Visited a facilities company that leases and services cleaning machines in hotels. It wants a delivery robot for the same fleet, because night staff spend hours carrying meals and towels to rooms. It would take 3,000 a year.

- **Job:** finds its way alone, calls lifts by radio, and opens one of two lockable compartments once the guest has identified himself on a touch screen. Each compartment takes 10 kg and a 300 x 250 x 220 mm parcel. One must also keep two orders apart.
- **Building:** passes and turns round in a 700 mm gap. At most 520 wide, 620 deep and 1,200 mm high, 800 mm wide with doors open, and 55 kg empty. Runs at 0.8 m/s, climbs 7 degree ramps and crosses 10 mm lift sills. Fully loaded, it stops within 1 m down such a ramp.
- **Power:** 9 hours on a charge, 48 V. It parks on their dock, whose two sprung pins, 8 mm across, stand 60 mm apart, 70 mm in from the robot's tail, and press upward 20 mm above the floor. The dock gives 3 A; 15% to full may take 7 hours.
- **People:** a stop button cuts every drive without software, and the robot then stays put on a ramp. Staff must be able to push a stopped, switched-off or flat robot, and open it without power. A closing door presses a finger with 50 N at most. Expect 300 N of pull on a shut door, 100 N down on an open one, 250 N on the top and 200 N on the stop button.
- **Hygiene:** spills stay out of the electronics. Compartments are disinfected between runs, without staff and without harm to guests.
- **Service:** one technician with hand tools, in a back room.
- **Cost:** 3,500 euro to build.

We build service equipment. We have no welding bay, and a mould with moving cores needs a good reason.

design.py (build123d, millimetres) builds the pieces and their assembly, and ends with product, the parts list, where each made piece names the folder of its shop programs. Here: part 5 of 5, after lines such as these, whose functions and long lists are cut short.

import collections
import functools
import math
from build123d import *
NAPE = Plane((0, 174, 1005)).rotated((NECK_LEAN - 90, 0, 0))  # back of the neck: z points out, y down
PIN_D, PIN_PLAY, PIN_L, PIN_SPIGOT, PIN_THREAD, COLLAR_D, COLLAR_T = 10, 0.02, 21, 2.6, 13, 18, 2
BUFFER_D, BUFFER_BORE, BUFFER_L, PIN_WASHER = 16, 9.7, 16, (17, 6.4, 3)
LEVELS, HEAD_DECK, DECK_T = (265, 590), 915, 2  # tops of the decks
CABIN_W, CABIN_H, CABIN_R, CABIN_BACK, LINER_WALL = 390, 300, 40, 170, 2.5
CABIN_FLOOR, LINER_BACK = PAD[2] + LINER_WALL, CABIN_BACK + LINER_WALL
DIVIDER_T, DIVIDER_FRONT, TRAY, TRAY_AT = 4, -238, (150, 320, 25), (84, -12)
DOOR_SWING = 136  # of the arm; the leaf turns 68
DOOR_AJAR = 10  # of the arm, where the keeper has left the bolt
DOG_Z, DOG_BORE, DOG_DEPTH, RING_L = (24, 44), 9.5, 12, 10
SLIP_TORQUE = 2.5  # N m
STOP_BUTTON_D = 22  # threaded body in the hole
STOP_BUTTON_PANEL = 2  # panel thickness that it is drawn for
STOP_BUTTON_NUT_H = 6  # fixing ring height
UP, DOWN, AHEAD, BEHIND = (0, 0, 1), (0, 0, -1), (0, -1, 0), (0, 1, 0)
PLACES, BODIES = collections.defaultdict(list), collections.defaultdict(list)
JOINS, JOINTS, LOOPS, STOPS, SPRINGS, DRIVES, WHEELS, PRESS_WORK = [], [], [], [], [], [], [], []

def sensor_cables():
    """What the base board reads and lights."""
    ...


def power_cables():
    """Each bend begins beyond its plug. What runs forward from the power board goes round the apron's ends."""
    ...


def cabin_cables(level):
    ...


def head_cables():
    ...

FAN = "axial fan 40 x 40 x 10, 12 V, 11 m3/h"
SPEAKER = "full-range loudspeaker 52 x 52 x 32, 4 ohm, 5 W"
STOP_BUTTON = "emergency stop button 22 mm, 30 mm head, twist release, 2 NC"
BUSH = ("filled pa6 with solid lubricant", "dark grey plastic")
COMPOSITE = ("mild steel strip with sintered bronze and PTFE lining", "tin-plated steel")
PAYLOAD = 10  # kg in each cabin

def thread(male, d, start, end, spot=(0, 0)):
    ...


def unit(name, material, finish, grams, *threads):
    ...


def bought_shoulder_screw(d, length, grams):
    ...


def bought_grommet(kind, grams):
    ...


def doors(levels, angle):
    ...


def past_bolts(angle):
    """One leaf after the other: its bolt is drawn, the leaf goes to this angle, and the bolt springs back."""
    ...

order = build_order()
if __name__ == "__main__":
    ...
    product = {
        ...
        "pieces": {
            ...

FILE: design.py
            "Fan frame": unit(FAN, "pbt, glass-filled", "black plastic", 9.9),
            "Fan rotor": unit(FAN, "pbt, glass-filled, on a steel ring magnet", "dark grey plastic", 6.8),
            "Speaker frame": unit(SPEAKER, "zinc steel", "zinc steel", 67),
            "Speaker magnet": unit(SPEAKER, "ferrite", "dark grey paint", 37),
            "Speaker cone": {**unit(SPEAKER, "paper", "black paint", 1.4), "flexible": True},
            "Speaker terminals": unit(SPEAKER, "brass", "brass", 0.4),
            "Stop button body": unit(STOP_BUTTON, "pa6", "black plastic", 14, thread(True, STOP_BUTTON_D, -13, -0.5)),
            "Stop button head": unit(STOP_BUTTON, "pa6", "red plastic", 9),
            "Stop button nut": unit(STOP_BUTTON, "pa6", "grey plastic", 4, thread(False, STOP_BUTTON_D, -STOP_BUTTON_PANEL - STOP_BUTTON_NUT_H, -STOP_BUTTON_PANEL)),
            "Stop button contacts": unit(STOP_BUTTON, "pa6", "grey plastic", 28),
            "Main switch": {"bought": "SWITCH rocker"},
            "Brake switch": {"bought": "SWITCH rocker"},
            "Charging socket": {"bought": "JACK 5.5x2.1"},
            "Thin nut M8": {"bought": "ISO4035 M8x1"},
            "Ring terminal": unit("crimp ring terminal M4, bare, bent 90 degrees, 0.5-1.5 mm2", "copper, tinned", "tin", 0.6),
            "Magnet": {"bought": "MAGNET 6x3"},
            "Base grommet": bought_grommet("Base", 4),
            "Wire grommet": {**unit("oval rubber grommet for a 22 x 10 hole, bore 19 x 7, 2 mm panel", "rubber", "black rubber", 1.2), "flexible": True},
            "Trunk grommet": bought_grommet("Trunk", 2.99),
            "Trunk clip": unit("nylon P-clip 13 mm, 12 wide, M5, black", "pa6", "black plastic", 1.43),
            "Tolerance ring": unit(f"tolerance ring 8 x {DOG_BORE} x {RING_L}, slips at {SLIP_TORQUE} N m", "stainless spring steel 301", "stainless steel", 0.5),
            "Swing arm bush": unit("flanged composite bush 10 x 12 x 12, flange 18", *COMPOSITE, 4.1),
            "Thrust washer": unit("composite thrust washer 10 x 20 x 1.5", *COMPOSITE, 2.5),
            "Stop buffer": unit(f"polyurethane rubber sleeve {BUFFER_D} x {BUFFER_BORE} x {BUFFER_L} for a {PIN_D} mm pin, 90 Shore A", "rubber", "black rubber", 2.4),
            "Pin washer": unit("heavy washer DIN7349 M6, 17 x 3, zinc steel", "zinc steel", "zinc steel", 4.6),
            "Large washer": unit("large or penny washer ISO7093 M4, 12 x 1, zinc steel", "zinc steel", "zinc steel", 0.77),
            "Spring washer": unit("spring lock washer M4, DIN 127 B, 4.1 x 7.6 x 0.9", "zinc steel", "zinc steel", 0.186),
            "Shaft bush": unit("flanged plain bush 8 x 10 x 5.5, flange 15, plastic", *BUSH, 0.37),
            "Leaf bush": unit("flanged plain bush 5 x 7 x 5, flange 11, plastic", *BUSH, 0.22),
            "Damper foot screw": bought_shoulder_screw(8, 12, 11.9),
            "Damper head screw": bought_shoulder_screw(8, 30, 19),
            "Link screw": bought_shoulder_screw(5, 6, 3.4),
            "Clinch nut M3": {"bought": "CLINCH M3"},
            "Clinch nut M4": {"bought": "CLINCH M4"},
            "Clinch nut M5": {"bought": "CLINCH M5"},
            "Clinch stud": {"bought": "STUD M4x10"},
            "Clinch standoff": {"bought": "STANDOFF M3x10"},
            "Spring pin": {**unit("slotted spring pin ISO 8752 3 x 16, heavy duty, 6.32 kN", "spring steel", "oiled spring steel", 0.528), "flexible": True},
            "Lock nut M4": {"bought": "ISO10511 M4"},
            "Lock nut M6": {"bought": "ISO7040 M6"},
            "Lock nut M10": {"bought": "ISO7040 M10"},
            "Lock nut M12": {"bought": "ISO7040 M12"},
            "Button screw M3x6": {"bought": "ISO7380 M3x6"},
            "Button screw M3x8": {"bought": "ISO7380 M3x8"},
            "Button screw M4x6": {"bought": "ISO7380 M4x6"},
            "Button screw M4x8": {"bought": "ISO7380 M4x8"},
            "Button screw M4x10": {"bought": "ISO7380 M4x10"},
            "Button screw M4x16": {"bought": "ISO7380 M4x16"},
            "Button screw M4x35": {"bought": "ISO7380 M4x35"},
            "Button screw M5x8": {"bought": "ISO7380 M5x8"},
            "Button screw M5x12": {"bought": "ISO7380 M5x12"},
            "Button screw M5x20": {"bought": "ISO7380 M5x20"},
            "Button screw M5x25": {"bought": "ISO7380 M5x25"},
            "Button screw M6x12": {"bought": "ISO7380 M6x12"},
            "Button screw M6x16": {"bought": "ISO7380 M6x16"},
            "Cap screw M5x12": {"bought": "ISO4762 M5x12"},
            "Set screw M3x4": {"bought": "ISO4026 M3x4"},
            "Sunk screw M3x10": {"bought": "ISO10642 M3x10"},
            "Sunk screw M4x10": {"bought": "ISO10642 M4x10"},
            "Tapping screw 2.9x9.5": {"bought": "TAPPING 2.9x9.5"},
            "Tapping screw 2.9x16": {"bought": "TAPPING 2.9x16"},
            "Tapping screw 3.5x9.5": {"bought": "TAPPING 3.5x9.5"},
            "Tapping screw 3.5x25": {"bought": "TAPPING 3.5x25"},
            "Tapping screw 4.2x13": {"bought": "TAPPING 4.2x13"},
            "Tapping screw 4.2x32": {"bought": "TAPPING 4.2x32"},
            "Tapping screw 4.2x60": {"bought": "TAPPING 4.2x60"},
        },
        "bodies": dict(BODIES),
        "joins": JOINS,
        "joints": JOINTS,
        "loops": LOOPS,
        "stops": STOPS,
        "springs": SPRINGS,
        "drives": DRIVES,
        "rolls": {"along": list(AHEAD), "wheels": WHEELS},
        "tools": [{"on": f"Liner-{k + 1}", "at": [0, TRAY_AT[1], z + CABIN_FLOOR + CABIN_H / 2], "payload_kg": PAYLOAD} for k, z in enumerate(LEVELS)],
        "carries": [{"on": [f"Liner-{k}"], "newtons": 10 * PAYLOAD} for k in (1, 2)],
        # 48 V: battery, 12 Ah, 15 A fuse on the power board. Through a soft-start transistor and a DC relay in series to the wheel driver (2 x 15 A; a motor takes 2 A,
        #   5 A at peak), and through a 5 A fuse and the main switch to the converter. Dock contacts (3 A) and charging socket (2 A) feed it through a diode each and a 5 A fuse.
        #   The base board reads the voltage ahead of each diode, and a plugged charger holds the soft start off.
        # 12 V: converter, 10 A; 7.7 A at most is drawn. From the power board one cable each, with the CAN pair, runs to the navigation
        #   computer (1.3 A), the base board (0.3 A), the two door boards (0.3 A each) and the screen computer (1.5 A).
        # 12 V for the doors: through a second relay, and on a fifth core to each door board, for its motors, locks and UV lamp (2.8 A at most, and 3.6 A for both).
        # 3.3 V: a regulator on the base board and on each door board; 5 V: one on the base board. The computers feed their own sensors and cameras.
        # Hub motors with brakes, Hall sensors and encoders: wheel driver, one lead through each axle. The brakes' pairs (0.13 A each) go on to the power board;
        #   without supply the springs apply them with 5 N m each, where 68 kg on a 7 degree ramp ask 3.5.
        #   The driver's brake output holds them off, or the brake switch behind the service cover, on its own 1 A fuse from the battery, which also holds the soft start off.
        #   So a stopped or switched-off robot can be pushed, and a flat one too: the converter stops at 42 V, the battery's protection only at 39.
        # Door motors (0.3 A, stall 1.3 A): the door boards' two 3.6 A bridges, limited to 0.4 A, two wires each.
        #   That is 2 N m, under the tolerance ring's slip, and 35 N at most on a finger at the meeting edges.
        # Locks (2 A): two switches on each door board draw the bolts, one of the four at a time and for 0.5 s, while its keeper passes; a closing leaf also latches by itself.
        #   Without power they stay locked, until the knobs behind the lower rear shell draw them through their Bowden cables. A leaf is then pulled open against its tolerance ring.
        # Angle sensors, fans, UV lamps: door boards, one lead each. Comparators, not software, let a lamp burn only while both its doors read shut,
        #   and its current runs through the door contacts of both locks.
        # Ultrasonic transducers (a transformer and an amplifier each), scoop sensors, contact strips, corner lamps: base board, one lead each.
        # Lidar: navigation computer. The wheel driver's CAN and brake output: power board.
        # Display, cameras, speakers, lift radio, the Wi-Fi and the 4G antenna: screen computer, which has an Ethernet lead to the navigation computer.
        # Stop button: two closed contacts, four wires down the trunk. One shuts the transistor; the other drops both relays. Either parts the brakes from the driver's output.
        #   So it cuts every drive without software. The base board reads that second contact and the point between transistor and relay, and so finds either stuck.
        # The supply is extra-low voltage and floats, so the frame has no earth wire; the mains stay in the dock and the charger.
        # Corner lamps and fans have two-pole JST PH plugs and the UV lamps three-pole ones; sensors, locks and door motors have XH plugs.
        # Leads end in keyed plugs, some shared by several leads, and those of battery, sled and shells have service loops; neither is drawn
        "cables": power_cables() + sensor_cables() + cabin_cables(0) + cabin_cables(1) + head_cables(),
        "order": order,
        "show": [{"move": {"roll": 500}, "seconds": 1.5}, *past_bolts(DOOR_AJAR),
                 {"move": doors([1], DOOR_SWING), "seconds": 1.2}, {"move": doors([0], DOOR_SWING), "seconds": 1.2}, {"move": doors([0, 1], DOOR_AJAR), "seconds": 1.2},
                 *past_bolts(0), {"move": {"roll": 0}, "seconds": 1}],
        "spec": {"size": [459, 549, 1081], "grams": 48000, "volts": 48, "watts": 55, "run_hours": 9,
                 "loads": [{"on": "Lower right door panel-1", "newtons": 100, "way": list(DOWN)}, {"on": "Head shell-1", "newtons": 250, "way": list(DOWN)},
                           {"on": "Stop button body-1", "newtons": 200, "way": list(-NAPE.z_dir)}, {"joint": "lower right door", "newton_metres": SLIP_TORQUE}]},
    }
